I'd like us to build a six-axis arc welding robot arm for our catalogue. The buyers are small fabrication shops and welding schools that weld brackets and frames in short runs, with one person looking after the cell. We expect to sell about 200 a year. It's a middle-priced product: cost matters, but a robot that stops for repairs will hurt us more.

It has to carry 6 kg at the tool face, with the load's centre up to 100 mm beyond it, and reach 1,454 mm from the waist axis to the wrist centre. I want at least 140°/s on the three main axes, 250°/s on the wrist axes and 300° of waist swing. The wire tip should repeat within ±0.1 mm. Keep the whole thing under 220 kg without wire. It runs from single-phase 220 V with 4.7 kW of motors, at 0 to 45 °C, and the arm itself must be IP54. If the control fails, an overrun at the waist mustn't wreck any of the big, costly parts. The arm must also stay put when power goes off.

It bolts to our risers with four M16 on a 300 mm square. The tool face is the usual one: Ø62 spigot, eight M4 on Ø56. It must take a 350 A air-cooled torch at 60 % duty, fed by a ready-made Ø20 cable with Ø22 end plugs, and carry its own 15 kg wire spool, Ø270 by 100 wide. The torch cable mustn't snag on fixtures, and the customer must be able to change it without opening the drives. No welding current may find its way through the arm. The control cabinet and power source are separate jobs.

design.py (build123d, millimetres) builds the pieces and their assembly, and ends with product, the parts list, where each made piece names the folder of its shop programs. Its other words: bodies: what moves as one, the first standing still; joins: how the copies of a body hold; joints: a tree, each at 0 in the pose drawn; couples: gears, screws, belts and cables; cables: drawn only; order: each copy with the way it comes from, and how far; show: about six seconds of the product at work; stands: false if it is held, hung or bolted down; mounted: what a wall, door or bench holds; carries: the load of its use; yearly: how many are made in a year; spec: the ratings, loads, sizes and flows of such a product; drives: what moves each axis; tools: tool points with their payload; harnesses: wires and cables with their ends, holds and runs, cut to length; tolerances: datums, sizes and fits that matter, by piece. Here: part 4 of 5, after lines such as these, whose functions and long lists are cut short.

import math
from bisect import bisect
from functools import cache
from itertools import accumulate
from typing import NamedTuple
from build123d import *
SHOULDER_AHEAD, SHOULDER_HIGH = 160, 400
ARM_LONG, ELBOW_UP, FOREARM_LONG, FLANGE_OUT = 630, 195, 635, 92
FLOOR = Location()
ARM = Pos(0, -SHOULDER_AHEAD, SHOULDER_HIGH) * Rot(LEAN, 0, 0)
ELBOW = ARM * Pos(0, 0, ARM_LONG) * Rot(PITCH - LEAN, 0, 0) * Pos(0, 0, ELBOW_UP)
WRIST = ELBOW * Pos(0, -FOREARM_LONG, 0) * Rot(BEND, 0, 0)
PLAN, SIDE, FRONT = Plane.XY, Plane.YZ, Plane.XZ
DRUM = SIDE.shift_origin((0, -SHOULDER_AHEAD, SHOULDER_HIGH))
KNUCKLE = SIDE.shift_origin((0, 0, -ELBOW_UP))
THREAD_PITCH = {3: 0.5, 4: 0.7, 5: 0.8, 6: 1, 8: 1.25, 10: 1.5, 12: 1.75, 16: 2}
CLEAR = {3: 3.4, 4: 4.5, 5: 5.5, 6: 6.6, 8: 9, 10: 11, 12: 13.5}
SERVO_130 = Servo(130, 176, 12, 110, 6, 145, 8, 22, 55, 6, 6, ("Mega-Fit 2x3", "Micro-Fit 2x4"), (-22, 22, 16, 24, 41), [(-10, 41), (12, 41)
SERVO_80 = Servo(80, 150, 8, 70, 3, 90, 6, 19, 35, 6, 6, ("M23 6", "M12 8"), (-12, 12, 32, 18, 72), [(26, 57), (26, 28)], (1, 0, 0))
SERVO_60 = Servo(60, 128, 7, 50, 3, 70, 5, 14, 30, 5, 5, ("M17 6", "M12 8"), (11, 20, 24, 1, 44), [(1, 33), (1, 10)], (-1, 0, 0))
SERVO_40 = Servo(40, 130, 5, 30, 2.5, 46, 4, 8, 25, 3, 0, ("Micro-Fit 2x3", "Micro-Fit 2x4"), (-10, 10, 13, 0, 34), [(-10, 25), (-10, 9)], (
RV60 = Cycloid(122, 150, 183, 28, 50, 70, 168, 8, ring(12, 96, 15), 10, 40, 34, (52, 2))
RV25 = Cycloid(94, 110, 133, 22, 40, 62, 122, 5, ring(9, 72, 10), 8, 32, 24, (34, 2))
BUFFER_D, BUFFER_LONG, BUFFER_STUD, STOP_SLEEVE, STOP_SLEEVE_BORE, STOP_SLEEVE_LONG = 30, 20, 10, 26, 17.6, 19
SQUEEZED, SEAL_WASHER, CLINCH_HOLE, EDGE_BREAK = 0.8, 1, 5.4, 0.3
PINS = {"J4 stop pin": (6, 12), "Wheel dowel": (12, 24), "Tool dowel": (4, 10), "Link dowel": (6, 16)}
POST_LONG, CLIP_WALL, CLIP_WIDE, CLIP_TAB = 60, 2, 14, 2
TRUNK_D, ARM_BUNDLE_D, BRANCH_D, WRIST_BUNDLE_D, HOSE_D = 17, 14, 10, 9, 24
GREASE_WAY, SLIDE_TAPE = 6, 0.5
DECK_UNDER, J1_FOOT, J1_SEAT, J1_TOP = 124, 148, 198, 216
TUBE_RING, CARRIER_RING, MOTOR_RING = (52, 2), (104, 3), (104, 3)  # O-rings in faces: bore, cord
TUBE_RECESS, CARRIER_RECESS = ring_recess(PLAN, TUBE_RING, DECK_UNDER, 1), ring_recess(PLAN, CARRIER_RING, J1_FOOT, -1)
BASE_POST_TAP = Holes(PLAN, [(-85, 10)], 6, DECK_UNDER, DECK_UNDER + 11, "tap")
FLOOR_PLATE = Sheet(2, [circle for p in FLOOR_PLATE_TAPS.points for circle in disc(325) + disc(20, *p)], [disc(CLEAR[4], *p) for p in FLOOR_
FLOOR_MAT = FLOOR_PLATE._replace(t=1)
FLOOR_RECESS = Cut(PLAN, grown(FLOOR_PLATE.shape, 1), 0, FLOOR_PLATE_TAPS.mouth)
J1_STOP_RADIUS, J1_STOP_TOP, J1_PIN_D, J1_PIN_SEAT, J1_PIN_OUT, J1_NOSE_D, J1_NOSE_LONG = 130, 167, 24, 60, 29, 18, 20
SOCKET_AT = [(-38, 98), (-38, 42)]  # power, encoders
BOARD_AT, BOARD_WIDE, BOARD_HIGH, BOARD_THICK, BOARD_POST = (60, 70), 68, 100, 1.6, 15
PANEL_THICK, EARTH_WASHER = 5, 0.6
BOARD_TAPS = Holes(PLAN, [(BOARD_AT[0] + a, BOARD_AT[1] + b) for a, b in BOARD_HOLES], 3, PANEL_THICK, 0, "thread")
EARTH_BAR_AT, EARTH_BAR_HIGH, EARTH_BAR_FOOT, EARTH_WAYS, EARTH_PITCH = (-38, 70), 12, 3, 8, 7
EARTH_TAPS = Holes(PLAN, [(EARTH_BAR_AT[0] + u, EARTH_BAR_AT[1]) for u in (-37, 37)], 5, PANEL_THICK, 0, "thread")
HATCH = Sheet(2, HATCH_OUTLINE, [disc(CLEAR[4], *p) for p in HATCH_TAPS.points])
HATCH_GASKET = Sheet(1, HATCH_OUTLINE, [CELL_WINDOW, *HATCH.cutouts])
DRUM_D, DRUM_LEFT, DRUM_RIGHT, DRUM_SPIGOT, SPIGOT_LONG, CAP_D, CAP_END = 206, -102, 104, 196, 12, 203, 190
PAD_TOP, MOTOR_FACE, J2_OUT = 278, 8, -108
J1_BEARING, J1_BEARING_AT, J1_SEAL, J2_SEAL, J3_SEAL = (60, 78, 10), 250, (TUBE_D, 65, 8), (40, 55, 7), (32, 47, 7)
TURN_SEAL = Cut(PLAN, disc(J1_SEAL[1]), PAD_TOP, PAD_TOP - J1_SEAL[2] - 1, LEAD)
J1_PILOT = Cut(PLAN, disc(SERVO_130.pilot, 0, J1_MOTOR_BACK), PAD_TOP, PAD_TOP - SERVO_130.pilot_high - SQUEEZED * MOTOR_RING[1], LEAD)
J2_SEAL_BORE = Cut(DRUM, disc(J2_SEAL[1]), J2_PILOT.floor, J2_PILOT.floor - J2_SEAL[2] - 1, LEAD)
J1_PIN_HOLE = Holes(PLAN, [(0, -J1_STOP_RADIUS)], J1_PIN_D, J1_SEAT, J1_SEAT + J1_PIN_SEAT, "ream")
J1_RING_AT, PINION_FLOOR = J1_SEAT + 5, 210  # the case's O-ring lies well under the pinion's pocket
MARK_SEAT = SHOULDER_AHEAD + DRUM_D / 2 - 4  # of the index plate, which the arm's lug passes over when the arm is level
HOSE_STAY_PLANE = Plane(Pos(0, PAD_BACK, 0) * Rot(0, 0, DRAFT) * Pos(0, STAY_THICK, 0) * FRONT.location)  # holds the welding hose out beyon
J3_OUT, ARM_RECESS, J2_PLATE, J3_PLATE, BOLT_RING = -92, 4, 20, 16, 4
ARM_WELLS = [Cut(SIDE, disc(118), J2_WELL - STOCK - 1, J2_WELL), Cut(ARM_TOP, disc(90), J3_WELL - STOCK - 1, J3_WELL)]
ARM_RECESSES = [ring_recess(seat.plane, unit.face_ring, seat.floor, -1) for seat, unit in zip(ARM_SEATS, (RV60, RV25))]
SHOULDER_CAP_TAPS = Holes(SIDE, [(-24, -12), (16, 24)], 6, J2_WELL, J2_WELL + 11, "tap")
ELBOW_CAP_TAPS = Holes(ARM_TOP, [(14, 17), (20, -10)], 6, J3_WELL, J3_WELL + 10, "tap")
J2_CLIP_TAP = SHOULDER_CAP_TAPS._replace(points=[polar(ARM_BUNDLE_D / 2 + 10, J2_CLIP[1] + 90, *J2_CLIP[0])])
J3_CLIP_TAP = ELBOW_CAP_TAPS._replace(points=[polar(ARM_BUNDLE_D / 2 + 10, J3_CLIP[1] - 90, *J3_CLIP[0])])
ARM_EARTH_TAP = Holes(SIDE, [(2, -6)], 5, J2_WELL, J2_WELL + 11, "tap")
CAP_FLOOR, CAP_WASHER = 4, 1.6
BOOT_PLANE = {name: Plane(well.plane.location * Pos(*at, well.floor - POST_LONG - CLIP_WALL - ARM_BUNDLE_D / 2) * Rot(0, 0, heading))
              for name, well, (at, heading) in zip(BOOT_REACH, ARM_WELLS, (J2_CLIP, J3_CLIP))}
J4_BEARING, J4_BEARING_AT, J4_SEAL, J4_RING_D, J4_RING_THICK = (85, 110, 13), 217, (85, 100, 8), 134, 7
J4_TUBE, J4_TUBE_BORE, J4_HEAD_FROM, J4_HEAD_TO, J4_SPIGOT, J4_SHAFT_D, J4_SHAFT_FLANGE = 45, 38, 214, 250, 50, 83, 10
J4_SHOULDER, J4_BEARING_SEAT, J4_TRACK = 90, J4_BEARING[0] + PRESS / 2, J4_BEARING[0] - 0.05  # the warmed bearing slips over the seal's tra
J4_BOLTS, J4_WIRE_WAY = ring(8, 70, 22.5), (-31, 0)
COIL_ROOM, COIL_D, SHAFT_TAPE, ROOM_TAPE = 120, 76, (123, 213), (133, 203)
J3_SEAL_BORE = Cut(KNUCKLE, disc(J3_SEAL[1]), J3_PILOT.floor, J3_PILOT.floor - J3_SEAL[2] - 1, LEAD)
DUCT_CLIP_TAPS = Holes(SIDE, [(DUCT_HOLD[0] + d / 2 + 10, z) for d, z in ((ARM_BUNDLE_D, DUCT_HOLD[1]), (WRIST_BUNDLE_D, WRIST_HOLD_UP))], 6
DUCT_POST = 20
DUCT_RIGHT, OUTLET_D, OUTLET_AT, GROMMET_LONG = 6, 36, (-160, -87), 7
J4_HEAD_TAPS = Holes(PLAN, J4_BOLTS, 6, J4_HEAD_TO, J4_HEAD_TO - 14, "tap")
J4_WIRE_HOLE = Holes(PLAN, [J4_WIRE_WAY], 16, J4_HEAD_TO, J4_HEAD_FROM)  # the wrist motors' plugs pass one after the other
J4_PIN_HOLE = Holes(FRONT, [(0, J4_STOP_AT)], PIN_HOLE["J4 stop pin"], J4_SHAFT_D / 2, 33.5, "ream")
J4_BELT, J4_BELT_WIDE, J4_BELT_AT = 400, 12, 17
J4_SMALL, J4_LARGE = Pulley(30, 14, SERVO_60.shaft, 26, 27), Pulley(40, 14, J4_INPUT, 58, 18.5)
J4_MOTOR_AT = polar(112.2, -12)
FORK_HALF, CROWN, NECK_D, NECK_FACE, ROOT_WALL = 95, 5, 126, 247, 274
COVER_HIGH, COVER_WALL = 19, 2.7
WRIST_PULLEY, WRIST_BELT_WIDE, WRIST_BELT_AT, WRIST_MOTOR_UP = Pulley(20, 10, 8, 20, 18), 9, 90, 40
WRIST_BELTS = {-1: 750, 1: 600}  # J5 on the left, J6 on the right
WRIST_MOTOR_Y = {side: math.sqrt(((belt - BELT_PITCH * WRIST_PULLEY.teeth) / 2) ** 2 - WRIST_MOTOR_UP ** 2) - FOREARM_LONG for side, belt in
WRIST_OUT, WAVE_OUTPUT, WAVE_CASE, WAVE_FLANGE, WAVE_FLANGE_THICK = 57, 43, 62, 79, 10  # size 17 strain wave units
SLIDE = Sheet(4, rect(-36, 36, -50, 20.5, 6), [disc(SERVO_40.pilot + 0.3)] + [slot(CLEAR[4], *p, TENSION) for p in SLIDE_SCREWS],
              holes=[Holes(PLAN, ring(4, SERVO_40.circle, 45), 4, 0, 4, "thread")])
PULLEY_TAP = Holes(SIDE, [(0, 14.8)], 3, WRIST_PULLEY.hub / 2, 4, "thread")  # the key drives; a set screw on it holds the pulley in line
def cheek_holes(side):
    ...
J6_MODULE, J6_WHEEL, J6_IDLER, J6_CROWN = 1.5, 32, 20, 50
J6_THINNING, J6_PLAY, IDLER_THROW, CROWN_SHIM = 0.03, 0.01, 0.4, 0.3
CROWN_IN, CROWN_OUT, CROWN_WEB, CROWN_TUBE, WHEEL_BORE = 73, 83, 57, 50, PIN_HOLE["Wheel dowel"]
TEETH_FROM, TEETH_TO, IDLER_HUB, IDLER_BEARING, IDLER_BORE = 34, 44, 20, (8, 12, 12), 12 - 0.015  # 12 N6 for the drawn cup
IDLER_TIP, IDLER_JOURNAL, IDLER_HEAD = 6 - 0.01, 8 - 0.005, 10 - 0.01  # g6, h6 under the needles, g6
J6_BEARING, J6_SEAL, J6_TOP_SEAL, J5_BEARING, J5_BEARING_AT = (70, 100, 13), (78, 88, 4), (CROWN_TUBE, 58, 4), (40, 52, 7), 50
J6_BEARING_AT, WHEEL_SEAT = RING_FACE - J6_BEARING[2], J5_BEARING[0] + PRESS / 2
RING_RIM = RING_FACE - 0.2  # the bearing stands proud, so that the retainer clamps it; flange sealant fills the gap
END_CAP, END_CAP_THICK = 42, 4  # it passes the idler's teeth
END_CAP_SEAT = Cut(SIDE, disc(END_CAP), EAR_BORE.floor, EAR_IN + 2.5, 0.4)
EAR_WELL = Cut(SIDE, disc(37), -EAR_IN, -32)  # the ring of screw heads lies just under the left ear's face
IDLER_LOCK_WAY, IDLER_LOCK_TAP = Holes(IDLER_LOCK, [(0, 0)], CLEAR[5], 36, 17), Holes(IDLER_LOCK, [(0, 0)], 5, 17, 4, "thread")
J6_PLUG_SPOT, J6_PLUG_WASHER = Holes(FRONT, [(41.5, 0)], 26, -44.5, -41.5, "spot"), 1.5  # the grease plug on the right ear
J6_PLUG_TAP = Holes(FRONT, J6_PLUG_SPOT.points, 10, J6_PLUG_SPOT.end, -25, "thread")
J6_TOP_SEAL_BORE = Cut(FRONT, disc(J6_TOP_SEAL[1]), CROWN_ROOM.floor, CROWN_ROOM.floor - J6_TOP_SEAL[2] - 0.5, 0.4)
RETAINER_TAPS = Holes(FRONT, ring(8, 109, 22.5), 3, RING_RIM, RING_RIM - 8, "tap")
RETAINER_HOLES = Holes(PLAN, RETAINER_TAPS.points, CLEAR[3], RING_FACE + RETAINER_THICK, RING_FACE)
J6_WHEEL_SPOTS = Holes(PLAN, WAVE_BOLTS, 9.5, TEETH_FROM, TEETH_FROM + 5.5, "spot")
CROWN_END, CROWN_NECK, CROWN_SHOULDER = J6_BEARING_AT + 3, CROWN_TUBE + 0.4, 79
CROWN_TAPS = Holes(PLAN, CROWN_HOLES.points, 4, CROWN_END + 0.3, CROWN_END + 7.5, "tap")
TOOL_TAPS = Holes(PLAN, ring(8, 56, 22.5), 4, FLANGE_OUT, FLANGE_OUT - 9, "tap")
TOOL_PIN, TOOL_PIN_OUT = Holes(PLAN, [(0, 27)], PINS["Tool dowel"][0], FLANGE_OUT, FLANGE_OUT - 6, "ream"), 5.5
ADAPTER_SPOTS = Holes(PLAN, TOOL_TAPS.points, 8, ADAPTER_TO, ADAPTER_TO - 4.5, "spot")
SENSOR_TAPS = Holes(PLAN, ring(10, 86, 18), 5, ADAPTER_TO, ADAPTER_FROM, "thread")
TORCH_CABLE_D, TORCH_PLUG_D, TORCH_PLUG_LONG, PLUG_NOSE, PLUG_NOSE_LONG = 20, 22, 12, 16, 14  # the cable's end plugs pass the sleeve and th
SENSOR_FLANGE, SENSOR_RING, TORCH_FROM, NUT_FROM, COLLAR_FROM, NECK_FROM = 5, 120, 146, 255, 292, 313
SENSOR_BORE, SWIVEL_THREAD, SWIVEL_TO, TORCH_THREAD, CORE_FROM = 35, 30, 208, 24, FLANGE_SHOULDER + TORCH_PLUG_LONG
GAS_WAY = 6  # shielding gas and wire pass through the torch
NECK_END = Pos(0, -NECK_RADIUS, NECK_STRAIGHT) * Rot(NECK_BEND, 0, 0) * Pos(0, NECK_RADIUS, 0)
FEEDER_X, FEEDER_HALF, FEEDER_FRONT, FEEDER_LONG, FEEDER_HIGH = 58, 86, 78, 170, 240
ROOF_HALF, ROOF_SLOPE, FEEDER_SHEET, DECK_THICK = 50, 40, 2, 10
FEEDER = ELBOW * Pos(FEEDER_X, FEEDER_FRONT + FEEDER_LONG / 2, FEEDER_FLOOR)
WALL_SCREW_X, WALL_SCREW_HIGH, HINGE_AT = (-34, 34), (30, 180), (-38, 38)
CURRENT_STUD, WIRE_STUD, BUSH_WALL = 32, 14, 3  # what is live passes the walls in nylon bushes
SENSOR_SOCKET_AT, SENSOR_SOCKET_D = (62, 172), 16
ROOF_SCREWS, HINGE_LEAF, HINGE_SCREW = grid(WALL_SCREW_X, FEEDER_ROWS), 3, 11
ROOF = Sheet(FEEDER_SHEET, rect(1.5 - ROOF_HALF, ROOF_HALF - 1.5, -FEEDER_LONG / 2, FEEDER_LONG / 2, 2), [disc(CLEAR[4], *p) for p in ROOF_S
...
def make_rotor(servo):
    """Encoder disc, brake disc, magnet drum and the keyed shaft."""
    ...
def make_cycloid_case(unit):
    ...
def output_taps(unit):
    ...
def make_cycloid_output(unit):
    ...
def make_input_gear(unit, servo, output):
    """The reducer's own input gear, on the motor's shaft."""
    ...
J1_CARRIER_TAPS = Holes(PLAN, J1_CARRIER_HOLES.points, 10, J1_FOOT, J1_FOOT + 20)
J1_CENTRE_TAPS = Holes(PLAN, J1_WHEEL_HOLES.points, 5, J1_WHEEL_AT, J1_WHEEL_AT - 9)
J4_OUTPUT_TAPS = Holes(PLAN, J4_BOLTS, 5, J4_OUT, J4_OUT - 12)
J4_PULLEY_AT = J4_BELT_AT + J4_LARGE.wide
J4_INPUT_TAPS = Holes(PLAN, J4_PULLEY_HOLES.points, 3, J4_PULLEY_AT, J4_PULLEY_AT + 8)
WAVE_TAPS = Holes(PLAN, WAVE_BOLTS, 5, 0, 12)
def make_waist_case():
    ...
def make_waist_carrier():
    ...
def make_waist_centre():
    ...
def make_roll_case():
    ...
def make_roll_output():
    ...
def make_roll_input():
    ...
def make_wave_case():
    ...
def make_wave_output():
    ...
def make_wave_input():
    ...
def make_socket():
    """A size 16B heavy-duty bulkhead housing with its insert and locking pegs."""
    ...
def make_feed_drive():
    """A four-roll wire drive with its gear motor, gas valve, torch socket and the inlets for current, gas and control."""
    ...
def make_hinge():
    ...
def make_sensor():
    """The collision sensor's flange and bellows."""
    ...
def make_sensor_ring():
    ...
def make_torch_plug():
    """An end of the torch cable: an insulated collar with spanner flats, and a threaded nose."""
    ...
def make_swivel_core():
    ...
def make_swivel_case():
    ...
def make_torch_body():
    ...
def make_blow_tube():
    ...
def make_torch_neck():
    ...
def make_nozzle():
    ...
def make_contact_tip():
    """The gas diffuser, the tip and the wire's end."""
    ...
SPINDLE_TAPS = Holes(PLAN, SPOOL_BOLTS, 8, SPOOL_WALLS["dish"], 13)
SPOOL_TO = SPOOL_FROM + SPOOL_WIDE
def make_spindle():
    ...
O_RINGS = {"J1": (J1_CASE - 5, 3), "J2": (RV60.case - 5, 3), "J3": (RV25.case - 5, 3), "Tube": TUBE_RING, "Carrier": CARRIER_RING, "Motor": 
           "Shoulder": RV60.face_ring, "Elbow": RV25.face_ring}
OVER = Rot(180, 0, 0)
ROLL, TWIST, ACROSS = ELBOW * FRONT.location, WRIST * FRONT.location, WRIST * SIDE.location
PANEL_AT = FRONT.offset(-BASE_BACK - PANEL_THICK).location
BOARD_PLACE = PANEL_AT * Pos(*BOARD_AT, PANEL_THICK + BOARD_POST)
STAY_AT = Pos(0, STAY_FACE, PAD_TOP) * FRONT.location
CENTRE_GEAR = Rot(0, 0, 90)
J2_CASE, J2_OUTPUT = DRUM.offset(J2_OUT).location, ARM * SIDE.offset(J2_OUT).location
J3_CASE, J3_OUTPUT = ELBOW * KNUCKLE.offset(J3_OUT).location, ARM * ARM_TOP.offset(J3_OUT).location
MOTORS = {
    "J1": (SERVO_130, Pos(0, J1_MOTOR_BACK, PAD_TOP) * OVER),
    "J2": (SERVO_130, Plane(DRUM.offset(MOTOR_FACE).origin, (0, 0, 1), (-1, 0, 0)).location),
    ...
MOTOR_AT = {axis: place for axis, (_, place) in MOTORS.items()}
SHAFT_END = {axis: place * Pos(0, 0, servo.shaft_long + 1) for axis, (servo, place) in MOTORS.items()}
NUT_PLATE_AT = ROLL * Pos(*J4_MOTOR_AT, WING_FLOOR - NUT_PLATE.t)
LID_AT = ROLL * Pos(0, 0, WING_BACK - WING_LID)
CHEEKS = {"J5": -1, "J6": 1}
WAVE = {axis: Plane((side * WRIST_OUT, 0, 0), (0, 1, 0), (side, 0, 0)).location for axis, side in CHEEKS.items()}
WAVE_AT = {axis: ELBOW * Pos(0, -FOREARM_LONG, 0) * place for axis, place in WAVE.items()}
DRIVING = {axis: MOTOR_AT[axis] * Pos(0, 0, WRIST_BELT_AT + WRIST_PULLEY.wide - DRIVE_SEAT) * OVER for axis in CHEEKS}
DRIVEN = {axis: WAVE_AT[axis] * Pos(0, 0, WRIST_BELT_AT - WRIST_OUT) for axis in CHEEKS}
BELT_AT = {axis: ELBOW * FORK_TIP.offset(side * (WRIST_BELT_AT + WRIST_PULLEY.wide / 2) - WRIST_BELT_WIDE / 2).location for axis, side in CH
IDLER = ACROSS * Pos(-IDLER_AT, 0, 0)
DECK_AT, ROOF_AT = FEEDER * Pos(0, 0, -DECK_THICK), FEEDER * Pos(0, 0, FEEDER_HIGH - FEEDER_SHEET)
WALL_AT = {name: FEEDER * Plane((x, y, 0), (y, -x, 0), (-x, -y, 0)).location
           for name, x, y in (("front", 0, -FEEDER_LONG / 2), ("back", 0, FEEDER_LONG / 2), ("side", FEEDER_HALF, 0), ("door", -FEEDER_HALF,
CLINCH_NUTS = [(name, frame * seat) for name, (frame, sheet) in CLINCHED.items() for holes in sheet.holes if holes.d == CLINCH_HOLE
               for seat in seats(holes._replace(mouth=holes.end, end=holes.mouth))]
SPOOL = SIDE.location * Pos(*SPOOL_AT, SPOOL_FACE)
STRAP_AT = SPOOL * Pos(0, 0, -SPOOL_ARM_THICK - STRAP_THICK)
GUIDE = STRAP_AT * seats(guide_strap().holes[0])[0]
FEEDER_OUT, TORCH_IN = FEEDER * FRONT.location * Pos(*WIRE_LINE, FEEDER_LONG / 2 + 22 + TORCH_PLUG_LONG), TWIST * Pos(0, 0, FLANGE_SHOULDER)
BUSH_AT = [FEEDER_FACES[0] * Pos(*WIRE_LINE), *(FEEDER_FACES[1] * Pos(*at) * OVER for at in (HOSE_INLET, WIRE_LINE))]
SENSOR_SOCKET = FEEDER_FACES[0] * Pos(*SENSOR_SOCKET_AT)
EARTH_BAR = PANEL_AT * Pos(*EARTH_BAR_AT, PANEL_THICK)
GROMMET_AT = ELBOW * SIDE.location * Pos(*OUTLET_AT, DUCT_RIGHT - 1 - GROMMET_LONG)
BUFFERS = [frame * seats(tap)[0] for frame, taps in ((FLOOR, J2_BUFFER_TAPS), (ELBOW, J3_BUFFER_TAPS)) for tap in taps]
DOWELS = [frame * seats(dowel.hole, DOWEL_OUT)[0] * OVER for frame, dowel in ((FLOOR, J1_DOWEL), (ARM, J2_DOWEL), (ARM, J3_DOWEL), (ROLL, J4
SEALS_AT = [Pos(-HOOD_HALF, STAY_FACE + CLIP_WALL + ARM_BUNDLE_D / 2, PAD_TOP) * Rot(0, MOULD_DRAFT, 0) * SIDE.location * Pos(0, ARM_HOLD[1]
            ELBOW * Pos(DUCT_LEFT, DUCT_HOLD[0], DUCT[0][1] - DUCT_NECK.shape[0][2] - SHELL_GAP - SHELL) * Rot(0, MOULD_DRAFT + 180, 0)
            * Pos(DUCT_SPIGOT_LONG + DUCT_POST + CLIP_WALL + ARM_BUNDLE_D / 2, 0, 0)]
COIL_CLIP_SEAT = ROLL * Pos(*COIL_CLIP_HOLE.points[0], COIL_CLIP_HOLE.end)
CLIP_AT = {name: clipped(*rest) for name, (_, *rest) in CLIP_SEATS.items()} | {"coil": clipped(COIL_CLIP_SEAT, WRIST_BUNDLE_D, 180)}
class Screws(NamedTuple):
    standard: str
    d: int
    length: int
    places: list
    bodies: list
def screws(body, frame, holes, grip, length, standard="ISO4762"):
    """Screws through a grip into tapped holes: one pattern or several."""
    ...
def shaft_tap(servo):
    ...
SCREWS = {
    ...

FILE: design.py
    "Roof hinge screw": screws("elbow", ROOF_AT, ROOF.holes[0]._replace(d=4), HINGE_LEAF, 8, "ISO7380"),
    "Door hinge screw": screws("elbow", WALL_AT["door"], side_wall(True).holes[0]._replace(d=4), HINGE_LEAF, 8, "ISO7380"),
    "J4 output screw": screws("forearm", ROLL, J4_OUTPUT_TAPS, J4_SHAFT_FLANGE, 20),
    "Forearm screw": screws("forearm", ROLL, J4_HEAD_TAPS, ROOT_WALL - J4_HEAD_TO, 35),
    **{f"{axis} motor screw": screws("forearm", MOTOR_AT[axis], SLIDE.holes, SERVO_40.flange, 10) for axis in CHEEKS},
    **{f"{axis} slide screw": screws("forearm", ELBOW, cheek_holes(side)["motor plate"], SLIDE.t, 12) for axis, side in CHEEKS.items()},
    **{f"{axis} case screw": screws("forearm", ELBOW, cheek_holes(side)["reducer"], WAVE_FLANGE_THICK, 20) for axis, side in CHEEKS.items()},
    **{f"{axis} set screw": Screws("ISO4026", 3, 5, [place * seats(PULLEY_TAP)[0] for place in (DRIVING[axis], DRIVEN[axis])], [f"{axis} rotor", f"{axis} input"]) for axis in CHEEKS},
    "Throat screw": screws("forearm", ELBOW, [cheek_holes(side)["throat"]._replace(d=4) for side in (-1, 1)], 0, 20, "TAPPING"),
    "Forearm cover screw": screws("forearm", ELBOW, [cheek_holes(side)["cover"] for side in (-1, 1)], COVER_WALL, 10),
    "J5 output screw": screws("wrist", WRIST * WAVE["J5"], WAVE_TAPS, WRIST_OUT + EAR_WELL.floor, 35),
    "Retainer screw": screws("wrist", WRIST, RETAINER_TAPS, RETAINER_HOLES.mouth - RING_RIM, 10),
    "Idler set screw, thread lock": screws("wrist", WRIST, IDLER_LOCK_TAP, IDLER_HEAD / 2 + 10 - IDLER_LOCK_TAP.mouth, 10, "ISO4026"),
    "J6 grease plug": screws("wrist", WRIST, J6_PLUG_TAP, J6_PLUG_WASHER, 12, "ISO7380"),
    "J6 wheel screw": screws("J6 wheel", WRIST * WAVE["J6"], WAVE_TAPS, WRIST_OUT - J6_WHEEL_SPOTS.end, 25),
    "Crown screw": screws("flange", TWIST, CROWN_TAPS, CROWN_TAPS.mouth - CROWN_WEB, 16),
    "Adapter screw": screws("flange", TWIST, TOOL_TAPS, ADAPTER_SPOTS.end - FLANGE_OUT, 12),
    "Sensor screw": screws("flange", TWIST, SENSOR_TAPS, SENSOR_FLANGE, 16),
}


def screwed(name):
    kind = SCREWS[name]
    return [place * make_screw(*kind[:3]) for place in kind.places]


if __name__ == "__main__":
    servo_130, rotor_130, servo_40, rotor_40 = make_servo(SERVO_130), make_rotor(SERVO_130), make_servo(SERVO_40), make_rotor(SERVO_40)
    wave_case, wave_output, wave_input = make_wave_case(), make_wave_output(), make_wave_input()
    j1_rings, j4_rings, j5_rings, j6_rings = (make_bearing(*size) for size in (J1_BEARING, J4_BEARING, J5_BEARING, J6_BEARING))
    buffer, link_dowel = round_piece((-BUFFER_STUD, 8, 0, BUFFER_D, BUFFER_LONG)), make_pin(*PINS["Link dowel"])
    trunk_clip, arm_clip, hose_clip = (make_clip(d) for d in (TRUNK_D, ARM_BUNDLE_D, HOSE_D))
    post, board_post, duct_post, latch, socket, hinge = make_post(6, POST_LONG), make_post(3, BOARD_POST), make_post(6, DUCT_POST), make_latch(), make_socket(), make_hinge()
    harness_seal, wrist_pulley, motor_slide = make_harness_seal(), make_wrist_pulley(), make_motor_slide()
    torch_plug, current_bush = make_torch_plug(), make_bush(CURRENT_STUD)
    washer, seal_washer = round_piece((0, 12, CAP_WASHER), (0, 6.4, CAP_WASHER)), round_piece((0, 10, SEAL_WASHER), (0, 6.2, SEAL_WASHER))
    clinch_nut, lock_washer = round_piece((-0.9, CLINCH_HOLE, 0, 7.9, 2), (-0.9, 4, 2)), round_piece((0, 10, EARTH_WASHER), (0, 5.3, EARTH_WASHER))
    assembly = Compound(children=[
        FLOOR * make_base(),  # Base-1
        FLOOR * make_cable_tube(),  # Cable tube-1
        FLOOR * make_tube_liner(),  # Tube liner-1
        Pos(0, 0, FLOOR_RECESS.floor - FLOOR_MAT.t) * make_floor_mat(),  # Floor mat-1
        Pos(0, 0, FLOOR_RECESS.floor - FLOOR_MAT.t - FLOOR_PLATE.t) * make_floor_plate(),  # Floor plate-1
        *[place * link_dowel for place in DOWELS],  # Link dowel
        PANEL_AT * make_connector_panel(),  # Connector panel-1
        PANEL_AT * Pos(*SOCKET_AT[0]) * OVER * socket,  # Power socket-1
        PANEL_AT * Pos(*SOCKET_AT[1]) * OVER * socket,  # Encoder socket-1
        *[PANEL_AT * seat * board_post for seat in seats(BOARD_TAPS)],  # Board spacer
        EARTH_BAR * make_earth_bar(),  # Earth bar-1
        *[frame * seat * lock_washer for frame, taps, grip in ((PANEL_AT, EARTH_TAPS, EARTH_BAR_FOOT), (ARM, ARM_EARTH_TAP, 0)) for seat in seats(taps, grip)],  # Earth lock washer
        PANEL_AT * Pos(0, 0, -HATCH_GASKET.t) * make_hatch_gasket(),  # Hatch gasket-1
        PANEL_AT * Pos(0, 0, -HATCH_GASKET.t - HATCH.t) * make_battery_hatch(),  # Battery hatch-1
        BOARD_PLACE * make_battery_board(),  # Battery board-1
        seats(BASE_POST_TAP)[0] * post,  # Base spacer-1
        FLOOR * make_waist_carrier(),  # J1 reducer carrier-1
        FLOOR * make_waist_case(),  # J1 reducer case-1
        CENTRE_GEAR * make_waist_centre(),  # J1 reducer centre shaft-1
        Pos(0, 0, J1_RING_AT) * make_o_ring(*O_RINGS["J1"]),  # J1 O-ring-1
        floor_of(TUBE_RECESS, SQUEEZED * TUBE_RING[1] / 2) * make_o_ring(*TUBE_RING),  # Tube O-ring-1
        floor_of(CARRIER_RECESS, SQUEEZED * CARRIER_RING[1] / 2) * make_o_ring(*CARRIER_RING),  # Carrier O-ring-1
        floor_of(J1_PILOT, SQUEEZED * MOTOR_RING[1] / 2) * make_o_ring(*MOTOR_RING),  # Motor O-ring-1
        *[Pos(0, 0, z) * j1_rings[0] for z in (J1_TOP - J1_BEARING[2], J1_BEARING_AT)],  # J1 bearing inner
        *[Pos(0, 0, z) * j1_rings[1] for z in (J1_TOP - J1_BEARING[2], J1_BEARING_AT)],  # J1 bearing outer
        CENTRE_GEAR * make_waist_wheel(),  # Waist wheel-1
        FLOOR * make_turntable(),  # Turntable-1
        seats(J1_PIN_HOLE)[0] * make_j1_stop_pin(),  # J1 stop pin-1
        seats(J1_PIN_HOLE, J1_PIN_OUT)[0] * round_piece((0, STOP_SLEEVE, STOP_SLEEVE_LONG), (0, STOP_SLEEVE_BORE, STOP_SLEEVE_LONG)),  # J1 stop buffer-1
        Pos(0, 0, TURN_SEAL.floor) * make_seal(*J1_SEAL),  # J1 oil seal-1
        MOTOR_AT["J1"] * servo_130,  # J1 motor-1
        MOTOR_AT["J1"] * rotor_130,  # J1 rotor-1
        MOTOR_AT["J1"] * make_waist_pinion(),  # Waist pinion-1
        SHAFT_END["J1"] * round_piece((0, 30, 3), (0, CLEAR[6], 3)),  # J1 end washer-1
        STAY_AT * make_cable_stay(),  # Cable stay-1
        FLOOR * make_waist_hood(),  # Waist hood-1
        *[place * harness_seal for place in SEALS_AT],  # Harness seal
        HOSE_STAY_PLANE.location * make_hose_stay(),  # Hose stay-1
        FRONT.location * Pos(0, SHOULDER_HIGH, MARK_SEAT) * make_index_plate(),  # Index plate-1
        J2_CASE * make_cycloid_case(RV60),  # J2 reducer case-1
        J2_OUTPUT * make_cycloid_output(RV60),  # J2 reducer output-1
        MOTOR_AT["J2"] * make_input_gear(RV60, SERVO_130, J2_OUT),  # J2 reducer input-1
        J2_CASE * Pos(0, 0, RV60.seat + 10) * make_o_ring(*O_RINGS["J2"]),  # J2 O-ring-1
        *[place * buffer for place in BUFFERS[:2]],  # J2 stop buffer
        DRUM.offset(J2_SEAL_BORE.floor).location * make_seal(*J2_SEAL),  # J2 oil seal-1
        MOTOR_AT["J2"] * servo_130,  # J2 motor-1
        MOTOR_AT["J2"] * rotor_130,  # J2 rotor-1
        DRUM.location * make_shoulder_motor_cap(),  # Shoulder motor cap-1
        ARM * make_upper_arm(),  # Upper arm-1
        ARM * floor_of(ARM_WELLS[0], BOLT_RING) * make_shoulder_bolt_ring(),  # Shoulder bolt ring-1
        ARM * floor_of(ARM_WELLS[1], BOLT_RING) * make_elbow_bolt_ring(),  # Elbow bolt ring-1
        *[ARM * seat * post for taps in (J2_CLIP_TAP, J3_CLIP_TAP, SHOULDER_CAP_TAPS, ELBOW_CAP_TAPS) for seat in seats(taps)],  # Arm spacer
        ARM * make_shoulder_cap(),  # Shoulder cap-1
        ARM * make_elbow_cap(),  # Elbow cap-1
        ARM * BOOT_PLANE["shoulder"].location * make_shoulder_boot(),  # Shoulder boot-1
        ARM * BOOT_PLANE["elbow"].location * make_elbow_boot(),  # Elbow boot-1
        ARM * floor_of(ARM_RECESSES[0], SQUEEZED * RV60.face_ring[1] / 2) * make_o_ring(*RV60.face_ring),  # Shoulder O-ring-1
        ARM * floor_of(ARM_RECESSES[1], SQUEEZED * RV25.face_ring[1] / 2) * make_o_ring(*RV25.face_ring),  # Elbow O-ring-1
        *[ARM * seat * washer for taps in (SHOULDER_CAP_TAPS, ELBOW_CAP_TAPS) for seat in seats(taps, POST_LONG + CAP_FLOOR)],  # Arm cap washer
        J3_CASE * make_cycloid_case(RV25),  # J3 reducer case-1
        J3_OUTPUT * make_cycloid_output(RV25),  # J3 reducer output-1
        MOTOR_AT["J3"] * make_input_gear(RV25, SERVO_80, J3_OUT),  # J3 reducer input-1
        J3_CASE * Pos(0, 0, RV25.seat + 10) * make_o_ring(*O_RINGS["J3"]),  # J3 O-ring-1
        *[SHAFT_END[axis] * Pos(0, 0, 3) * seal_washer for axis in ("J2", "J3")],  # Seal washer
        ELBOW * make_elbow_housing(),  # Elbow housing-1
        *[place * buffer for place in BUFFERS[2:]],  # J3 stop buffer
        ELBOW * KNUCKLE.offset(J3_SEAL_BORE.floor).location * make_seal(*J3_SEAL),  # J3 oil seal-1
        MOTOR_AT["J3"] * make_servo(SERVO_80),  # J3 motor-1
        MOTOR_AT["J3"] * make_rotor(SERVO_80),  # J3 rotor-1

        *[ELBOW * seat * duct_post for seat in seats(DUCT_CLIP_TAPS)],  # Duct spacer
        *[CLIP_AT[name] * make_clip(WRIST_BUNDLE_D) for name in ("wrist", "coil")],  # Wrist clip
        COIL_CLIP_SEAT * Pos(0, 0, CLIP_TAB) * make_lock_nut(),  # Coil clip nut-1
        GROMMET_AT * round_piece((0, OUTLET_D, GROMMET_LONG), (0, BRANCH_D, GROMMET_LONG)),  # Duct grommet-1
        ELBOW * make_cable_cover(),  # Cable cover-1
        ROLL * make_roll_case(),  # J4 reducer case-1
        ROLL * make_roll_output(),  # J4 reducer output-1
        ROLL * make_roll_input(),  # J4 wave generator-1
        ROLL * make_roll_shaft(),  # Roll shaft-1
        ROLL * round_piece((SHAFT_TAPE[0], J4_TUBE + 2 * SLIDE_TAPE, SHAFT_TAPE[1]), (SHAFT_TAPE[0], J4_TUBE + 0.04, SHAFT_TAPE[1])),  # Shaft tape-1
        ROLL * make_room_tape(),  # Room tape-1
        ROLL * seats(J4_PIN_HOLE, J4_PIN_HOLE.end - J4_PIN_HOLE.mouth)[0] * make_pin(*PINS["J4 stop pin"]),  # J4 stop pin-1
        ROLL * Pos(*J4_WIRE_WAY) * round_piece((J4_HEAD_FROM, J4_WIRE_HOLE.d, J4_HEAD_TO), (J4_HEAD_FROM, WRIST_BUNDLE_D, J4_HEAD_TO)),  # Shaft grommet-1
        ROLL * Pos(0, 0, J4_BEARING_AT) * j4_rings[0],  # J4 bearing inner-1
        ROLL * Pos(0, 0, J4_BEARING_AT) * j4_rings[1],  # J4 bearing outer-1
        ROLL * make_seal_ring(),  # Seal ring-1
        ROLL * Pos(0, 0, J4_RING_TOP - J4_SEAL[2]) * make_seal(J4_TRACK, *J4_SEAL[1:]),  # J4 oil seal-1
        ELBOW * make_belt_housing(),  # Belt housing-1
        MOTOR_AT["J4"] * make_servo(SERVO_60),  # J4 motor-1
        MOTOR_AT["J4"] * make_rotor(SERVO_60),  # J4 rotor-1
        NUT_PLATE_AT * make_nut_plate(),  # Nut plate-1
        SHAFT_END["J4"] * OVER * make_roll_motor_pulley(),  # Roll motor pulley-1
        SHAFT_END["J4"] * round_piece((0, 20, 3), (0, CLEAR[5], 3)),  # J4 end washer-1
        ROLL * Pos(0, 0, J4_PULLEY_AT) * OVER * make_roll_pulley(),  # Roll pulley-1
        ROLL * Pos(0, 0, J4_BELT_AT + 1) * make_belt(J4_SMALL, J4_LARGE, J4_MOTOR_AT, J4_BELT_WIDE),  # J4 belt-1
        LID_AT * make_belt_lid(),  # Belt lid-1
        LID_AT * make_cable_sleeve(),  # Cable sleeve-1
        ELBOW * make_roll_motor_cover(),  # Roll motor cover-1
        ELBOW * make_forearm(),  # Forearm-1
        ELBOW * make_throat(),  # Throat-1
        ELBOW * SIDE.offset(-FORK_HALF).location * make_left_cover(),  # Left cover-1
        ELBOW * SIDE.offset(FORK_HALF).location * make_right_cover(),  # Right cover-1
        MOTOR_AT["J5"] * servo_40,  # J5 motor-1
        MOTOR_AT["J5"] * rotor_40,  # J5 rotor-1
        MOTOR_AT["J6"] * servo_40,  # J6 motor-1
        MOTOR_AT["J6"] * rotor_40,  # J6 rotor-1
        *[MOTOR_AT[axis] * Rot(0, 0, 180) * motor_slide for axis in CHEEKS],  # Motor slide
        *[places[axis] * wrist_pulley for axis in CHEEKS for places in (DRIVING, DRIVEN)],  # Wrist pulley
        BELT_AT["J5"] * make_belt(WRIST_PULLEY, WRIST_PULLEY, (WRIST_MOTOR_Y[-1] + FOREARM_LONG, WRIST_MOTOR_UP), WRIST_BELT_WIDE),  # J5 belt-1
        BELT_AT["J6"] * make_belt(WRIST_PULLEY, WRIST_PULLEY, (WRIST_MOTOR_Y[1] + FOREARM_LONG, WRIST_MOTOR_UP), WRIST_BELT_WIDE),  # J6 belt-1
        WAVE_AT["J5"] * wave_case,  # J5 reducer case-1
        WRIST * WAVE["J5"] * wave_output,  # J5 reducer output-1
        WAVE_AT["J5"] * wave_input,  # J5 wave generator-1
        WAVE_AT["J6"] * wave_case,  # J6 reducer case-1
        WRIST * WAVE["J6"] * wave_output,  # J6 reducer output-1
        WAVE_AT["J6"] * wave_input,  # J6 wave generator-1
        WRIST * make_wrist_frame(),  # Wrist frame-1
        ACROSS * make_twist_wheel(),  # Twist wheel-1
        ACROSS * Pos(0, 0, WRIST_OUT - 16) * make_pin(*PINS["Wheel dowel"]),  # Wheel dowel-1
        ACROSS * Pos(0, 0, J5_BEARING_AT) * j5_rings[0],  # J5 bearing inner-1
        ACROSS * Pos(0, 0, J5_BEARING_AT) * j5_rings[1],  # J5 bearing outer-1
        ACROSS * Pos(0, 0, END_CAP_SEAT.floor) * round_piece((0, END_CAP, END_CAP_THICK)),  # End cap seal-1
        IDLER * Rot(0, 0, 180 / J6_IDLER) * make_twist_idler(),  # Twist idler-1
        IDLER * round_piece((IDLER_FROM, IDLER_BEARING[1], IDLER_TO), (IDLER_FROM, IDLER_BEARING[0] + 0.025, IDLER_TO)),  # Needle bearing-1
        IDLER * Pos(0, IDLER_THROW, 0) * make_idler_pin(),  # Idler pin-1
        WRIST * seats(J6_PLUG_TAP)[0] * round_piece((0, 20, J6_PLUG_WASHER), (0, 10.2, J6_PLUG_WASHER)),  # Plug washer-1
        TWIST * Pos(0, 0, J6_TOP_SEAL_BORE.floor + J6_TOP_SEAL[2]) * OVER * make_seal(*J6_TOP_SEAL),  # J6 inner oil seal-1
        TWIST * make_crown_gear(),  # Crown gear-1
        TWIST * Pos(0, 0, J6_BEARING_AT) * round_piece((-CROWN_SHIM, CROWN_SHOULDER, 0), (-CROWN_SHIM, J6_BEARING[0] + 0.1, 0)),  # Crown shim-1
        TWIST * Pos(0, 0, J6_BEARING_AT) * j6_rings[0],  # J6 bearing inner-1
        TWIST * Pos(0, 0, J6_BEARING_AT) * j6_rings[1],  # J6 bearing outer-1
        TWIST * make_bearing_retainer(),  # Bearing retainer-1
        TWIST * Pos(0, 0, RETAINER_TOP - J6_SEAL[2] - 0.5) * make_seal(*J6_SEAL),  # J6 oil seal-1
        TWIST * make_tool_flange(),  # Tool flange-1
        TWIST * seats(TOOL_PIN, -TOOL_PIN_OUT)[0] * make_diamond_pin(*PINS["Tool dowel"], TOOL_PIN_OUT),  # Tool dowel-1
        TWIST * make_torch_adapter(),  # Torch adapter-1
        TWIST * make_sensor(),  # Collision sensor-1
        TWIST * make_swivel_case(),  # Torch swivel-1
        TWIST * make_swivel_core(),  # Swivel core-1
        TORCH_IN * torch_plug,  # Torch plug-1
        FEEDER_OUT * torch_plug,  # Feeder plug-1
        TWIST * make_sensor_ring(),  # Sensor ring-1
        TWIST * make_torch_body(),  # Torch body-1
        TWIST * round_piece((NUT_FROM, 24, 259, 30, 274, 25, 279, 28, COLLAR_FROM), (NUT_FROM, GAS_WAY, COLLAR_FROM)),  # Torch nut-1
        TWIST * round_piece((COLLAR_FROM, 28, NECK_FROM - 3, 22, NECK_FROM), (COLLAR_FROM, GAS_WAY, NECK_FROM)),  # Torch collar-1
        TWIST * make_blow_tube(),  # Torch air tube-1
        TWIST * make_torch_neck(),  # Torch neck-1
        TWIST * NECK_END * make_nozzle(),  # Gas nozzle-1
        TWIST * NECK_END * make_contact_tip(),  # Contact tip-1
        DECK_AT * make_feeder_deck(),  # Feeder deck-1
        FEEDER * make_feed_drive(),  # Wire feed drive-1
        WALL_AT["front"] * make_feeder_front(),  # Feeder front-1
        WALL_AT["back"] * make_feeder_back(),  # Feeder back-1
        WALL_AT["side"] * make_feeder_side(),  # Feeder side-1
        WALL_AT["door"] * make_feeder_door(),  # Feeder door-1
        ROOF_AT * make_feeder_roof(),  # Feeder roof-1
        *[place * current_bush for place in BUSH_AT[:2]],  # Current bush
        BUSH_AT[2] * make_bush(WIRE_STUD),  # Wire bush-1
        SENSOR_SOCKET * make_sensor_socket(),  # Sensor socket-1
        SENSOR_SOCKET * make_socket_nut(),  # Sensor socket nut-1
        *[place * clinch_nut for _, place in CLINCH_NUTS],  # Clinch nut
        *[FEEDER * Pos(-ROOF_HALF, y, FEEDER_HIGH) * hinge for y in HINGE_AT],  # Door hinge
        SIDE.offset(DRUM_RIGHT).location * make_spool_arm(),  # Spool arm-1
        SPOOL * make_spool_dish(),  # Spool dish-1
        SPOOL * make_spindle(),  # Spool spindle-1
        SPOOL * round_piece((SPINDLE_TAPS.end, 100, SPOOL_FROM, SPOOL_BORE - 0.4, SPOOL_TO - 2, 48, SPOOL_TO + 16), (SPINDLE_TAPS.end, 20.2, SPOOL_TO - 0.1, 32, SPOOL_TO + 16)),  # Spool hub-1
        SPOOL * round_piece((SPOOL_FROM, SPOOL_D, SPOOL_FROM + 5, SPOOL_D - 40, SPOOL_TO - 5, SPOOL_D, SPOOL_TO), (SPOOL_FROM, SPOOL_BORE, SPOOL_TO)),  # Wire spool-1
        SPOOL * round_piece((SPOOL_TO, 76, SPOOL_TO + 14), (SPOOL_TO, 48, SPOOL_TO + 14)),  # Spool nut-1
        SPOOL * make_spool_lid(),  # Spool lid-1
        STRAP_AT * make_guide_strap(),  # Guide strap-1
        GUIDE * make_wire_guide(),  # Wire guide-1
        GUIDE * make_guide_eye(),  # Guide eye-1
        *[SPOOL * Pos(*p, SPOOL_SEAM + SPOOL_RIMS["lid"]) * latch for p in SPOOL_RIM_BOLTS],  # Spool lid fastener
        *[CLIP_AT[name] * trunk_clip for name in ("base", "waist")],  # Trunk clip
        *[CLIP_AT[name] * arm_clip for name in ("hood", "shoulder", "elbow", "duct")],  # Arm clip
        *[CLIP_AT[name] * hose_clip for name in ("hose low", "hose high", "hose stay", "fan", "tongue")],  # Hose clip
        *screwed("J1 carrier screw"),  # J1 carrier screw
        *screwed("Tube screw"),  # Tube screw
        *screwed("Liner screw"),  # Liner screw
        *screwed("Base plug"),  # Base plug
        *screwed("J1 inlet plug"),  # J1 inlet plug
        *screwed("J2 inlet plug"),  # J2 inlet plug
        *screwed("J3 inlet plug"),  # J3 inlet plug
        *screwed("Floor plate screw"),  # Floor plate screw
        *screwed("Panel screw"),  # Panel screw
        *screwed("Socket screw"),  # Socket screw
        *screwed("Earth screw"),  # Earth screw
        *screwed("Hatch screw"),  # Hatch screw
        *screwed("Board screw"),  # Board screw
        *screwed("J1 case screw"),  # J1 case screw
        *screwed("J1 wheel screw"),  # J1 wheel screw
        *screwed("J1 motor screw"),  # J1 motor screw
        *screwed("J1 shaft screw, thread lock"),  # J1 shaft screw, thread lock
        *screwed("J2 shaft screw, thread lock"),  # J2 shaft screw, thread lock
        *screwed("J3 shaft screw, thread lock"),  # J3 shaft screw, thread lock
        *screwed("J4 shaft screw, thread lock"),  # J4 shaft screw, thread lock
        *screwed("J1 grease plug"),  # J1 grease plug
        *screwed("Fixture hole plug"),  # Fixture hole plug
        *screwed("J2 grease plug"),  # J2 grease plug
        *screwed("Zero gauge stud"),  # Zero gauge stud
        *screwed("Hose stay screw"),  # Hose stay screw
        *screwed("Stay screw"),  # Stay screw
        *screwed("Hood screw"),  # Hood screw
        *screwed("J2 case screw"),  # J2 case screw
        *screwed("J2 motor screw"),  # J2 motor screw
        *screwed("Motor cap screw"),  # Motor cap screw
        *screwed("Spool arm screw"),  # Spool arm screw
        *screwed("Spindle screw"),  # Spindle screw
        *screwed("J2 output screw"),  # J2 output screw
        *screwed("J3 output screw"),  # J3 output screw
        *screwed("Arm earth screw"),  # Arm earth screw
        *screwed("Arm cap screw"),  # Arm cap screw
        *screwed("Clip screw"),  # Clip screw
        *screwed("Coil clip screw"),  # Coil clip screw
        *screwed("J3 case screw"),  # J3 case screw
        *screwed("J3 motor screw"),  # J3 motor screw
        *screwed("J3 grease plug"),  # J3 grease plug
        *screwed("J4 case screw"),  # J4 case screw
        *screwed("J4 stop screw, thread lock"),  # J4 stop screw, thread lock
        *screwed("Seal ring screw"),  # Seal ring screw
        *screwed("Belt housing screw"),  # Belt housing screw
        *screwed("J4 motor screw"),  # J4 motor screw
        *screwed("Tension screw, thread lock"),  # Tension screw, thread lock
        *screwed("J4 pulley screw"),  # J4 pulley screw
        *screwed("Belt lid screw"),  # Belt lid screw
        *screwed("Sleeve screw"),  # Sleeve screw
        *screwed("Motor cover screw"),  # Motor cover screw
        *screwed("Cable cover screw"),  # Cable cover screw
        *screwed("Deck screw"),  # Deck screw
        *screwed("Feed drive screw"),  # Feed drive screw
        *screwed("Wall screw"),  # Wall screw
        *screwed("Roof screw"),  # Roof screw
        *screwed("Side screw"),  # Side screw
        *screwed("Door screw"),  # Door screw
        *screwed("Roof hinge screw"),  # Roof hinge screw
        *screwed("Door hinge screw"),  # Door hinge screw
        *screwed("J4 output screw"),  # J4 output screw
        *screwed("Forearm screw"),  # Forearm screw
        *screwed("J5 motor screw"),  # J5 motor screw
        *screwed("J6 motor screw"),  # J6 motor screw
        *screwed("J5 slide screw"),  # J5 slide screw
        *screwed("J6 slide screw"),  # J6 slide screw
        *screwed("J5 case screw"),  # J5 case screw
        *screwed("J6 case screw"),  # J6 case screw
        *screwed("J5 set screw"),  # J5 set screw
        *screwed("J6 set screw"),  # J6 set screw
        *screwed("Throat screw"),  # Throat screw
        *screwed("Forearm cover screw"),  # Forearm cover screw
        *screwed("J5 output screw"),  # J5 output screw
        *screwed("Retainer screw"),  # Retainer screw
        *screwed("Idler set screw, thread lock"),  # Idler set screw, thread lock
        *screwed("J6 grease plug"),  # J6 grease plug
        *screwed("J6 wheel screw"),  # J6 wheel screw
        *screwed("Crown screw"),  # Crown screw
        *screwed("Adapter screw"),  # Adapter screw
        *screwed("Sensor screw"),  # Sensor screw
    ])


# ---------------------------------------------------------------- Pieces
ORANGE, BLACK, CHARCOAL = "#f2542a paint", "#1c1f24 plastic", "#23262b paint"


def made(material, finish, *names):
    return {name: {"folder": name.lower().replace(" ", "_"), "material": material, "finish": finish} for name in names}


def bought(what, finish, material="steel", tapped={}, **grams):
    """The pieces of one bought unit, with their masses."""
    return {(name := key.replace("_", " ")): {"bought": what, "finish": finish, "material": material, "grams": mass, **({"threads": tapped[name]} if name in tapped else {})}
            for key, mass in grams.items()}


def thread(male, d, start, end, pitch=None):
    return {"male": male, "d": d, "pitch": pitch or THREAD_PITCH[d], "from": [0, 0, start], "to": [0, 0, end]}


def servo_pieces(axis, rating, brake, case, rotor):
    servo = MOTORS[axis][0]
    what = f"AC servo motor, {servo.frame} mm frame, 220 V, {rating}, with key, shaft seal, 17-bit absolute encoder and 24 V brake {brake} N m"
    return {**bought(what, "black paint", **{f"{axis} motor": case}),
            **bought(what, "steel", tapped={f"{axis} rotor": threads(shaft_tap(servo))} if servo.end_screw else {}, **{f"{axis} rotor": rotor})}


def bearing_pieces(axis, what, grams):
    return bought(what, "steel", **{f"{axis} bearing inner": 0.45 * grams, f"{axis} bearing outer": 0.55 * grams})


def seal_piece(name, size):
    return bought("radial shaft seal DIN 3760, {} x {} x {}, NBR".format(*size), "black rubber", "rubber NBR", **{name: round(size[1] * size[2] / 30)})


def spacer_piece(name, d, length):
    return bought(f"hexagon spacer M{d} x {length}, male-female", "zinc steel", tapped={name: [thread(True, d, 0, -d - 2), thread(False, d, length, length - 2 * d)]}, **{name: round(d * d * length / 55)})


def buffer_piece(name):
    return bought(f"urethane stop buffer {BUFFER_D} x {BUFFER_LONG}, 95 Shore A, on a steel plate with stud M8 x {BUFFER_STUD}", "black rubber", tapped={name: [thread(True, 8, 0, -BUFFER_STUD)]}, **{name: 32})


def torch_thread(male, frame=FLOOR):
    mouth = frame * Pos(0, 0, -TORCH_PLUG_LONG)
    return [{**thread(male, PLUG_NOSE, 0, 0, 1.5), "from": list(mouth.position), "to": list((mouth * Pos(0, 0, male - 1 - PLUG_NOSE_LONG)).position)}]


PIECES = {
    **made("cast iron", CHARCOAL, "Base"),
    **made("cast iron", ORANGE, "Turntable"),
    **made("aluminium A356", ORANGE, "Upper arm", "Elbow housing", "Forearm", "Wrist frame"),
    **made("aluminium 6061-T6", ORANGE, "Belt housing"),
    **made("aluminium 6061-T6", "black anodised aluminium", "Torch adapter", "Feeder deck"),
    **made("aluminium 6061-T6", "aluminium", "Roll motor pulley", "Roll pulley", "Wrist pulley"),
    **made("steel C45", "blackened steel", "Cable tube", "Roll shaft", "Seal ring", "Bearing retainer", "Tool flange", "Shoulder bolt ring", "Elbow bolt ring"),
    **made("case-hardening steel 16MnCr5", "steel", "Waist wheel", "Waist pinion", "Idler pin"),
    **made("wear steel 450 HB", "steel", "Twist wheel", "Twist idler", "Crown gear"),
    **made("acetal (POM)", "white plastic", "Cable sleeve"),
    **made("mild steel S235", "zinc steel", "Connector panel", "Cable stay", "Nut plate", "Motor slide", "Battery hatch", "Floor plate", "Guide strap"),
    **made("mild steel S235", "blackened steel", "Index plate"),
    **made("rubber NBR", "black rubber", "Hatch gasket", "Harness seal"),
    **made("mild steel S235", ORANGE, "Belt lid"),
    **made("mild steel S235", CHARCOAL, "Spool arm", "Hose stay"),
    **made("steel DC01", CHARCOAL, "Feeder front", "Feeder back", "Feeder side", "Feeder door"),
    **made("steel DC01", "#eeeeea paint", "Feeder roof"),
    **made("ABS V0", BLACK, "Shoulder motor cap", "Shoulder cap", "Elbow cap", "Cable cover", "Roll motor cover"),
    **made("ABS V0", "#f2542a plastic", "Waist hood"),
    **made("PA12", ORANGE, "Throat"),
    **made("ABS V0", BLACK, "Left cover", "Right cover", "Spool dish", "Spool lid"),
    **made("FR4", "green", "Battery board"),
    **made("structural steel S355", "blackened steel", "J1 stop pin"),
    **made("acetal (POM)", "white plastic", "Tube liner"),
    **made("PP", "white plastic", "Floor mat"),
    **made("rubber CR", "black rubber", "Shoulder boot", "Elbow boot"),
    **servo_pieces("J1", "1.5 kW, 7.2 N m rated, 21.5 N m peak, 3000 rpm", 10, 6700, 2000),
    **servo_pieces("J2", "1.5 kW, 7.2 N m rated, 21.5 N m peak, 3000 rpm", 10, 6700, 2000),
    **servo_pieces("J3", "1 kW, 3.2 N m rated, 9.5 N m peak, 5000 rpm", 3.2, 2700, 700),
    **servo_pieces("J4", "400 W, 1.27 N m rated, 3.8 N m peak, 6000 rpm", 1.5, 1350, 350),
    **servo_pieces("J5", "150 W, 0.48 N m rated, 1.43 N m peak, 6000 rpm", 0.48, 660, 140),
    **servo_pieces("J6", "150 W, 0.48 N m rated, 1.43 N m peak, 6000 rpm", 0.48, 660, 140),
    **bought("hollow cycloidal reducer RV-50C, 32.54:1, 490 N m, with main bearings and oil seal", "steel",
             tapped={"J1 reducer carrier": threads(J1_CARRIER_TAPS), "J1 reducer centre shaft": threads(J1_CENTRE_TAPS)}, J1_reducer_case=5400, J1_reducer_carrier=8700, J1_reducer_centre_shaft=600),
    **bought("cycloidal reducer RV-60N, 102.17:1, 600 N m, with main bearings and oil seal", "steel",
             tapped={"J2 reducer output": threads(output_taps(RV60))}, J2_reducer_case=3400, J2_reducer_output=5500, J2_reducer_input=500),
    **bought("cycloidal reducer RV-25N, 107.66:1, 245 N m, with main bearings and oil seal", ORANGE,
             tapped={"J3 reducer output": threads(output_taps(RV25))}, J3_reducer_case=1300, J3_reducer_output=2500, J3_reducer_input=200),
    **bought("hollow strain wave reducer size 25, 50:1, 51 N m, with crossed roller bearing", "steel",
             tapped={"J4 reducer output": threads(J4_OUTPUT_TAPS), "J4 wave generator": threads(J4_INPUT_TAPS)}, J4_reducer_case=950, J4_reducer_output=650, J4_wave_generator=500),
    **{name: piece for axis in CHEEKS for name, piece in bought(
        "strain wave reducer size 17, 50:1, 21 N m, with input shaft, crossed roller bearing and oil seals", "steel", tapped={f"{axis} reducer output": threads(WAVE_TAPS)},
        **{f"{axis} reducer case": 430, f"{axis} reducer output": 220, f"{axis} wave generator": 110}).items()},
    **bearing_pieces("J1", "ball bearing 6812, 60 x 78 x 10", 105),
    **bearing_pieces("J4", "ball bearing 6817-2RS, 85 x 110 x 13", 270),
    **bearing_pieces("J5", "ball bearing 6808-2RS, 40 x 52 x 7", 32),
    **bearing_pieces("J6", "crossed roller bearing RB7013, 70 x 100 x 13", 350),
    **bought("needle bearing HK0812, 8 x 12 x 12", "steel", Needle_bearing=4),
    **seal_piece("J1 oil seal", J1_SEAL), **seal_piece("J2 oil seal", J2_SEAL), **seal_piece("J3 oil seal", J3_SEAL),
    **seal_piece("J4 oil seal", J4_SEAL), **seal_piece("J6 oil seal", J6_SEAL), **seal_piece("J6 inner oil seal", J6_TOP_SEAL),
    **bought(f"end cap seal {END_CAP} x {END_CAP_THICK}, NBR", "black rubber", "rubber NBR", End_cap_seal=7),
    **bought("shim ring 70 x 79, chosen from 0.1 to 0.5 in steps of 0.01", "steel", Crown_shim=2.4),
    **bought("aluminium sealing washer 10 x 20 x 1.5", "aluminium", "aluminium", Plug_washer=0.9),
    **{f"{name} O-ring": {"bought": f"ORING {bore}x{cord}"} for name, (bore, cord) in O_RINGS.items()},
    **bought("copper sealing washer DIN 7603 A 6 x 10", "copper", "copper", Seal_washer=0.4),
    **bought(f"toothed belt HTD {J4_BELT}-5M-{J4_BELT_WIDE}", "black rubber", "rubber CR", J4_belt=18),
    **bought(f"toothed belt HTD {WRIST_BELTS[-1]}-5M-{WRIST_BELT_WIDE}", "black rubber", "rubber CR", J5_belt=25),
    **bought(f"toothed belt HTD {WRIST_BELTS[1]}-5M-{WRIST_BELT_WIDE}", "black rubber", "rubber CR", J6_belt=20),
    **bought(f"urethane sleeve {STOP_SLEEVE} x {STOP_SLEEVE_BORE} x {STOP_SLEEVE_LONG}, 95 Shore A", "black rubber", "TPU", J1_stop_buffer=6.5),
    **buffer_piece("J2 stop buffer"), **buffer_piece("J3 stop buffer"),
    **{name: bought(f"hardened {'diamond locating pin' if name == 'Tool dowel' else 'dowel pin ISO 8734'}, {d} m6 x {length}", "steel", **{name: round(d * d * length / 163)})[name] for name, (d, length) in PINS.items()},
    **spacer_piece("Board spacer", 3, BOARD_POST), **spacer_piece("Base spacer", 6, POST_LONG),
    **spacer_piece("Arm spacer", 6, POST_LONG), **spacer_piece("Duct spacer", 6, DUCT_POST),
    **bought(f"rubber-lined P-clip DIN 3016, {WRIST_BUNDLE_D} mm", "zinc steel", Wrist_clip=9),
    **bought("shaft end washer 6.6 x 30 x 3", "blackened steel", J1_end_washer=16),
    **bought("shaft end washer 5.5 x 20 x 3", "blackened steel", J4_end_washer=7),
    **bought(f"rubber-lined P-clip DIN 3016, {TRUNK_D} mm", "zinc steel", Trunk_clip=14),
    **bought(f"rubber-lined P-clip DIN 3016, {ARM_BUNDLE_D} mm", "zinc steel", Arm_clip=12),
    **bought(f"rubber-lined P-clip DIN 3016, {HOSE_D} mm", "zinc steel", Hose_clip=18),
    **{name: bought("insulating wire inlet guide M16, with ceramic eye and conduit collet", finish, material, {"Wire guide": [thread(True, GUIDE_THREAD, 0, -GUIDE_NOSE)]}, **{name: grams})[name]
       for name, finish, material, grams in (("Wire guide", "black plastic", "PA6-GF30", 12), ("Guide eye", "white", "ceramic", 3))},
    **bought(f"split cable grommet {OUTLET_D} x {GROMMET_LONG}, bore {BRANCH_D}", "black rubber", "rubber NBR", Duct_grommet=8),
    **bought(f"split cable bush {J4_WIRE_HOLE.d} x {J4_HEAD_TO - J4_HEAD_FROM}, bore {WRIST_BUNDLE_D}", "black rubber", "rubber NBR", Shaft_grommet=6),
    **{name: {**bought(f"self-adhesive UHMW-PE slide tape, {end - start} x {SLIDE_TAPE}", "white plastic", "HDPE", **{name: 7})[name], "flexible": True}
       for name, (start, end) in (("Shaft tape", SHAFT_TAPE), ("Room tape", ROOM_TAPE))},
    **bought("earth bar with 8 push-in terminals, 0.25 to 4 mm2", "brass", "brass", Earth_bar=55),
    **bought("heavy-duty bulkhead socket 16B, modular, 250 V: 6 crimp contacts of 40 A, 8 of 16 A, 17 of 10 A, and a leading PE contact", "grey paint", "aluminium", Power_socket=260),
    **bought("heavy-duty bulkhead socket 16B, 40 gold crimp contacts, coded, EMC", "grey paint", "aluminium", Encoder_socket=220),
    **bought("four-roll wire feed drive 24 V 80 W, 1 to 22 m/min, with gas valve and torch connector", "dark grey paint", "aluminium",
             {"Wire feed drive": torch_thread(False, FEEDER.inverse() * FEEDER_OUT)}, Wire_feed_drive=3200),
    **bought("feeder plug of the coaxial torch cable, M16 x 1.5, 350 A, with a lead for its signal pair", "brass", "brass", {"Feeder plug": torch_thread(True)}, Feeder_plug=50),
    **bought("torch plug of the coaxial torch cable, M16 x 1.5, 350 A, with two signal contacts in its collar", "brass", "brass", {"Torch plug": torch_thread(True)}, Torch_plug=50),
    **{name: bought("endless rotary torch coupling, 350 A, with insulated core, bearings, gas seal and two signal slip rings to an M8 socket", finish, material, {name: tapped}, **{name: grams})[name]
       for name, finish, material, grams, tapped in (
           ("Torch swivel", "#e6dcc6 paint", "aluminium", 260, [thread(True, SWIVEL_THREAD, TORCH_FROM, TORCH_FROM - 14, 1.5), thread(False, TORCH_THREAD, SWIVEL_TO, SWIVEL_TO - 12, 1.5)]),
           ("Swivel core", "black plastic", "brass", 370, torch_thread(False, TWIST.inverse() * TORCH_IN)))},
    **{name: bought(f"snap-in insulating bush for a hole of {d + 2 * BUSH_WALL}, bore {d + 1}", "black plastic", "PA6 V0", **{name: d / 7})[name] for name, d in (("Current bush", CURRENT_STUD), ("Wire bush", WIRE_STUD))},
    **bought("M12 panel socket, 4 poles, with nut M16 x 1.5", "nickel", "brass",
             {"Sensor socket": [thread(True, SENSOR_SOCKET_D, 0, -10, 1.5)], "Sensor socket nut": [thread(False, SENSOR_SOCKET_D, -FEEDER_SHEET, -FEEDER_SHEET - 3, 1.5)]}, Sensor_socket=16, Sensor_socket_nut=3),
    **bought("surface hinge 34 x 24", "black plastic", "zinc", Door_hinge=18),
    **bought("hollow torch collision sensor, 10 degrees of yield, switch 24 V with lead", "black rubber", "aluminium", Collision_sensor=400),
    **bought("hollow torch collision sensor, 10 degrees of yield, switch 24 V with lead", "#f0f0ee paint", "aluminium",
             {"Sensor ring": [thread(False, SWIVEL_THREAD, TORCH_FROM, TORCH_FROM - 16, 1.5)]}, Sensor_ring=250),
    **{name: bought("air-cooled robot MIG torch 350 A, 35 degree neck", finish, material, {"Torch body": [thread(True, TORCH_THREAD, SWIVEL_TO, SWIVEL_TO - 11, 1.5)]}, **{name: grams})[name]
       for name, finish, material, grams in (("Torch body", "#e6dcc6 paint", "aluminium", 170), ("Torch nut", "black plastic", "brass", 110), ("Torch collar", "#e6dcc6 paint", "brass", 80),
                                             ("Torch air tube", "dark grey plastic", "PA6", 5), ("Torch neck", "#2a2028 paint", "copper", 170),
                                             ("Gas nozzle", "copper", "copper", 70), ("Contact tip", "copper", "copper", 35))},
    **{name: bought("insulating wire spool hub with drag brake, 20 kg", "dark grey plastic", material, {name: tapped}, **{name: grams})[name]
       for name, material, grams, tapped in (("Spool spindle", "steel", 650, threads(SPINDLE_TAPS)), ("Spool hub", "PA6-GF30", 250, [thread(True, 48, SPOOL_TO + 16, SPOOL_TO - 2, 3)]))},
    **bought("spool nut M48 x 3", "dark grey plastic", "PA6", {"Spool nut": [thread(False, 48, SPOOL_TO, SPOOL_TO + 14, 3)]}, Spool_nut=40),
    "Wire spool": {"bought": "plastic spool of welding wire ER70S-6, 1.2 mm, D270", "finish": "copper", "material": "steel", "grams": 15000, "prop": True},
    **bought("captive push-pull panel fastener for holes of 5.5 and 4.5, grip 4.7", "black plastic", "PA6", Spool_lid_fastener=0.5),
    "Clinch nut": {"bought": "CLINCH M4"},
    "Arm cap washer": {"bought": "ISO7089 M6"},
    "Coil clip nut": {"bought": "ISO7040 M6"},
    **bought("serrated lock washer DIN 6798 A 5.3", "zinc steel", Earth_lock_washer=0.3),
    **{name: {"bought": f"{kind.standard} {'M' * (kind.standard != 'TAPPING')}{kind.d}x{kind.length}"} for name, kind in SCREWS.items()},
    **bought("knurled thumb screw DIN 464 M4 x 8", "blackened steel", tapped={"Door screw": [thread(True, 4, 0, -8)]}, Door_screw=8),
}
COUNTS = {"Board spacer": 4, "J2 stop buffer": 2, "J3 stop buffer": 2, "Arm spacer": 6, "Arm cap washer": 4, "Motor slide": 2, "Door hinge": 2, "Spool lid fastener": 4, "Duct spacer": 2, "Current bush": 2, "Wrist clip": 2,
          "Clinch nut": len(CLINCH_NUTS), **{name: len(kind.places) for name, kind in SCREWS.items()}}

def copies(*names):
    """All copies of each piece named; a copy or a group stands for itself."""
    return [copy for name in names for copy in ([f"{name}-{k + 1}" for k in range(COUNTS.get(name, 1))] if name in PIECES else [name])]


def point(frame, *p):
    return list((frame * Pos(*p)).position)


def way(frame, *p):
    return list((frame * Pos(*p)).position - frame.position)


# ---------------------------------------------------------------- Motion
BODIES = {
    "base": ["Base"],
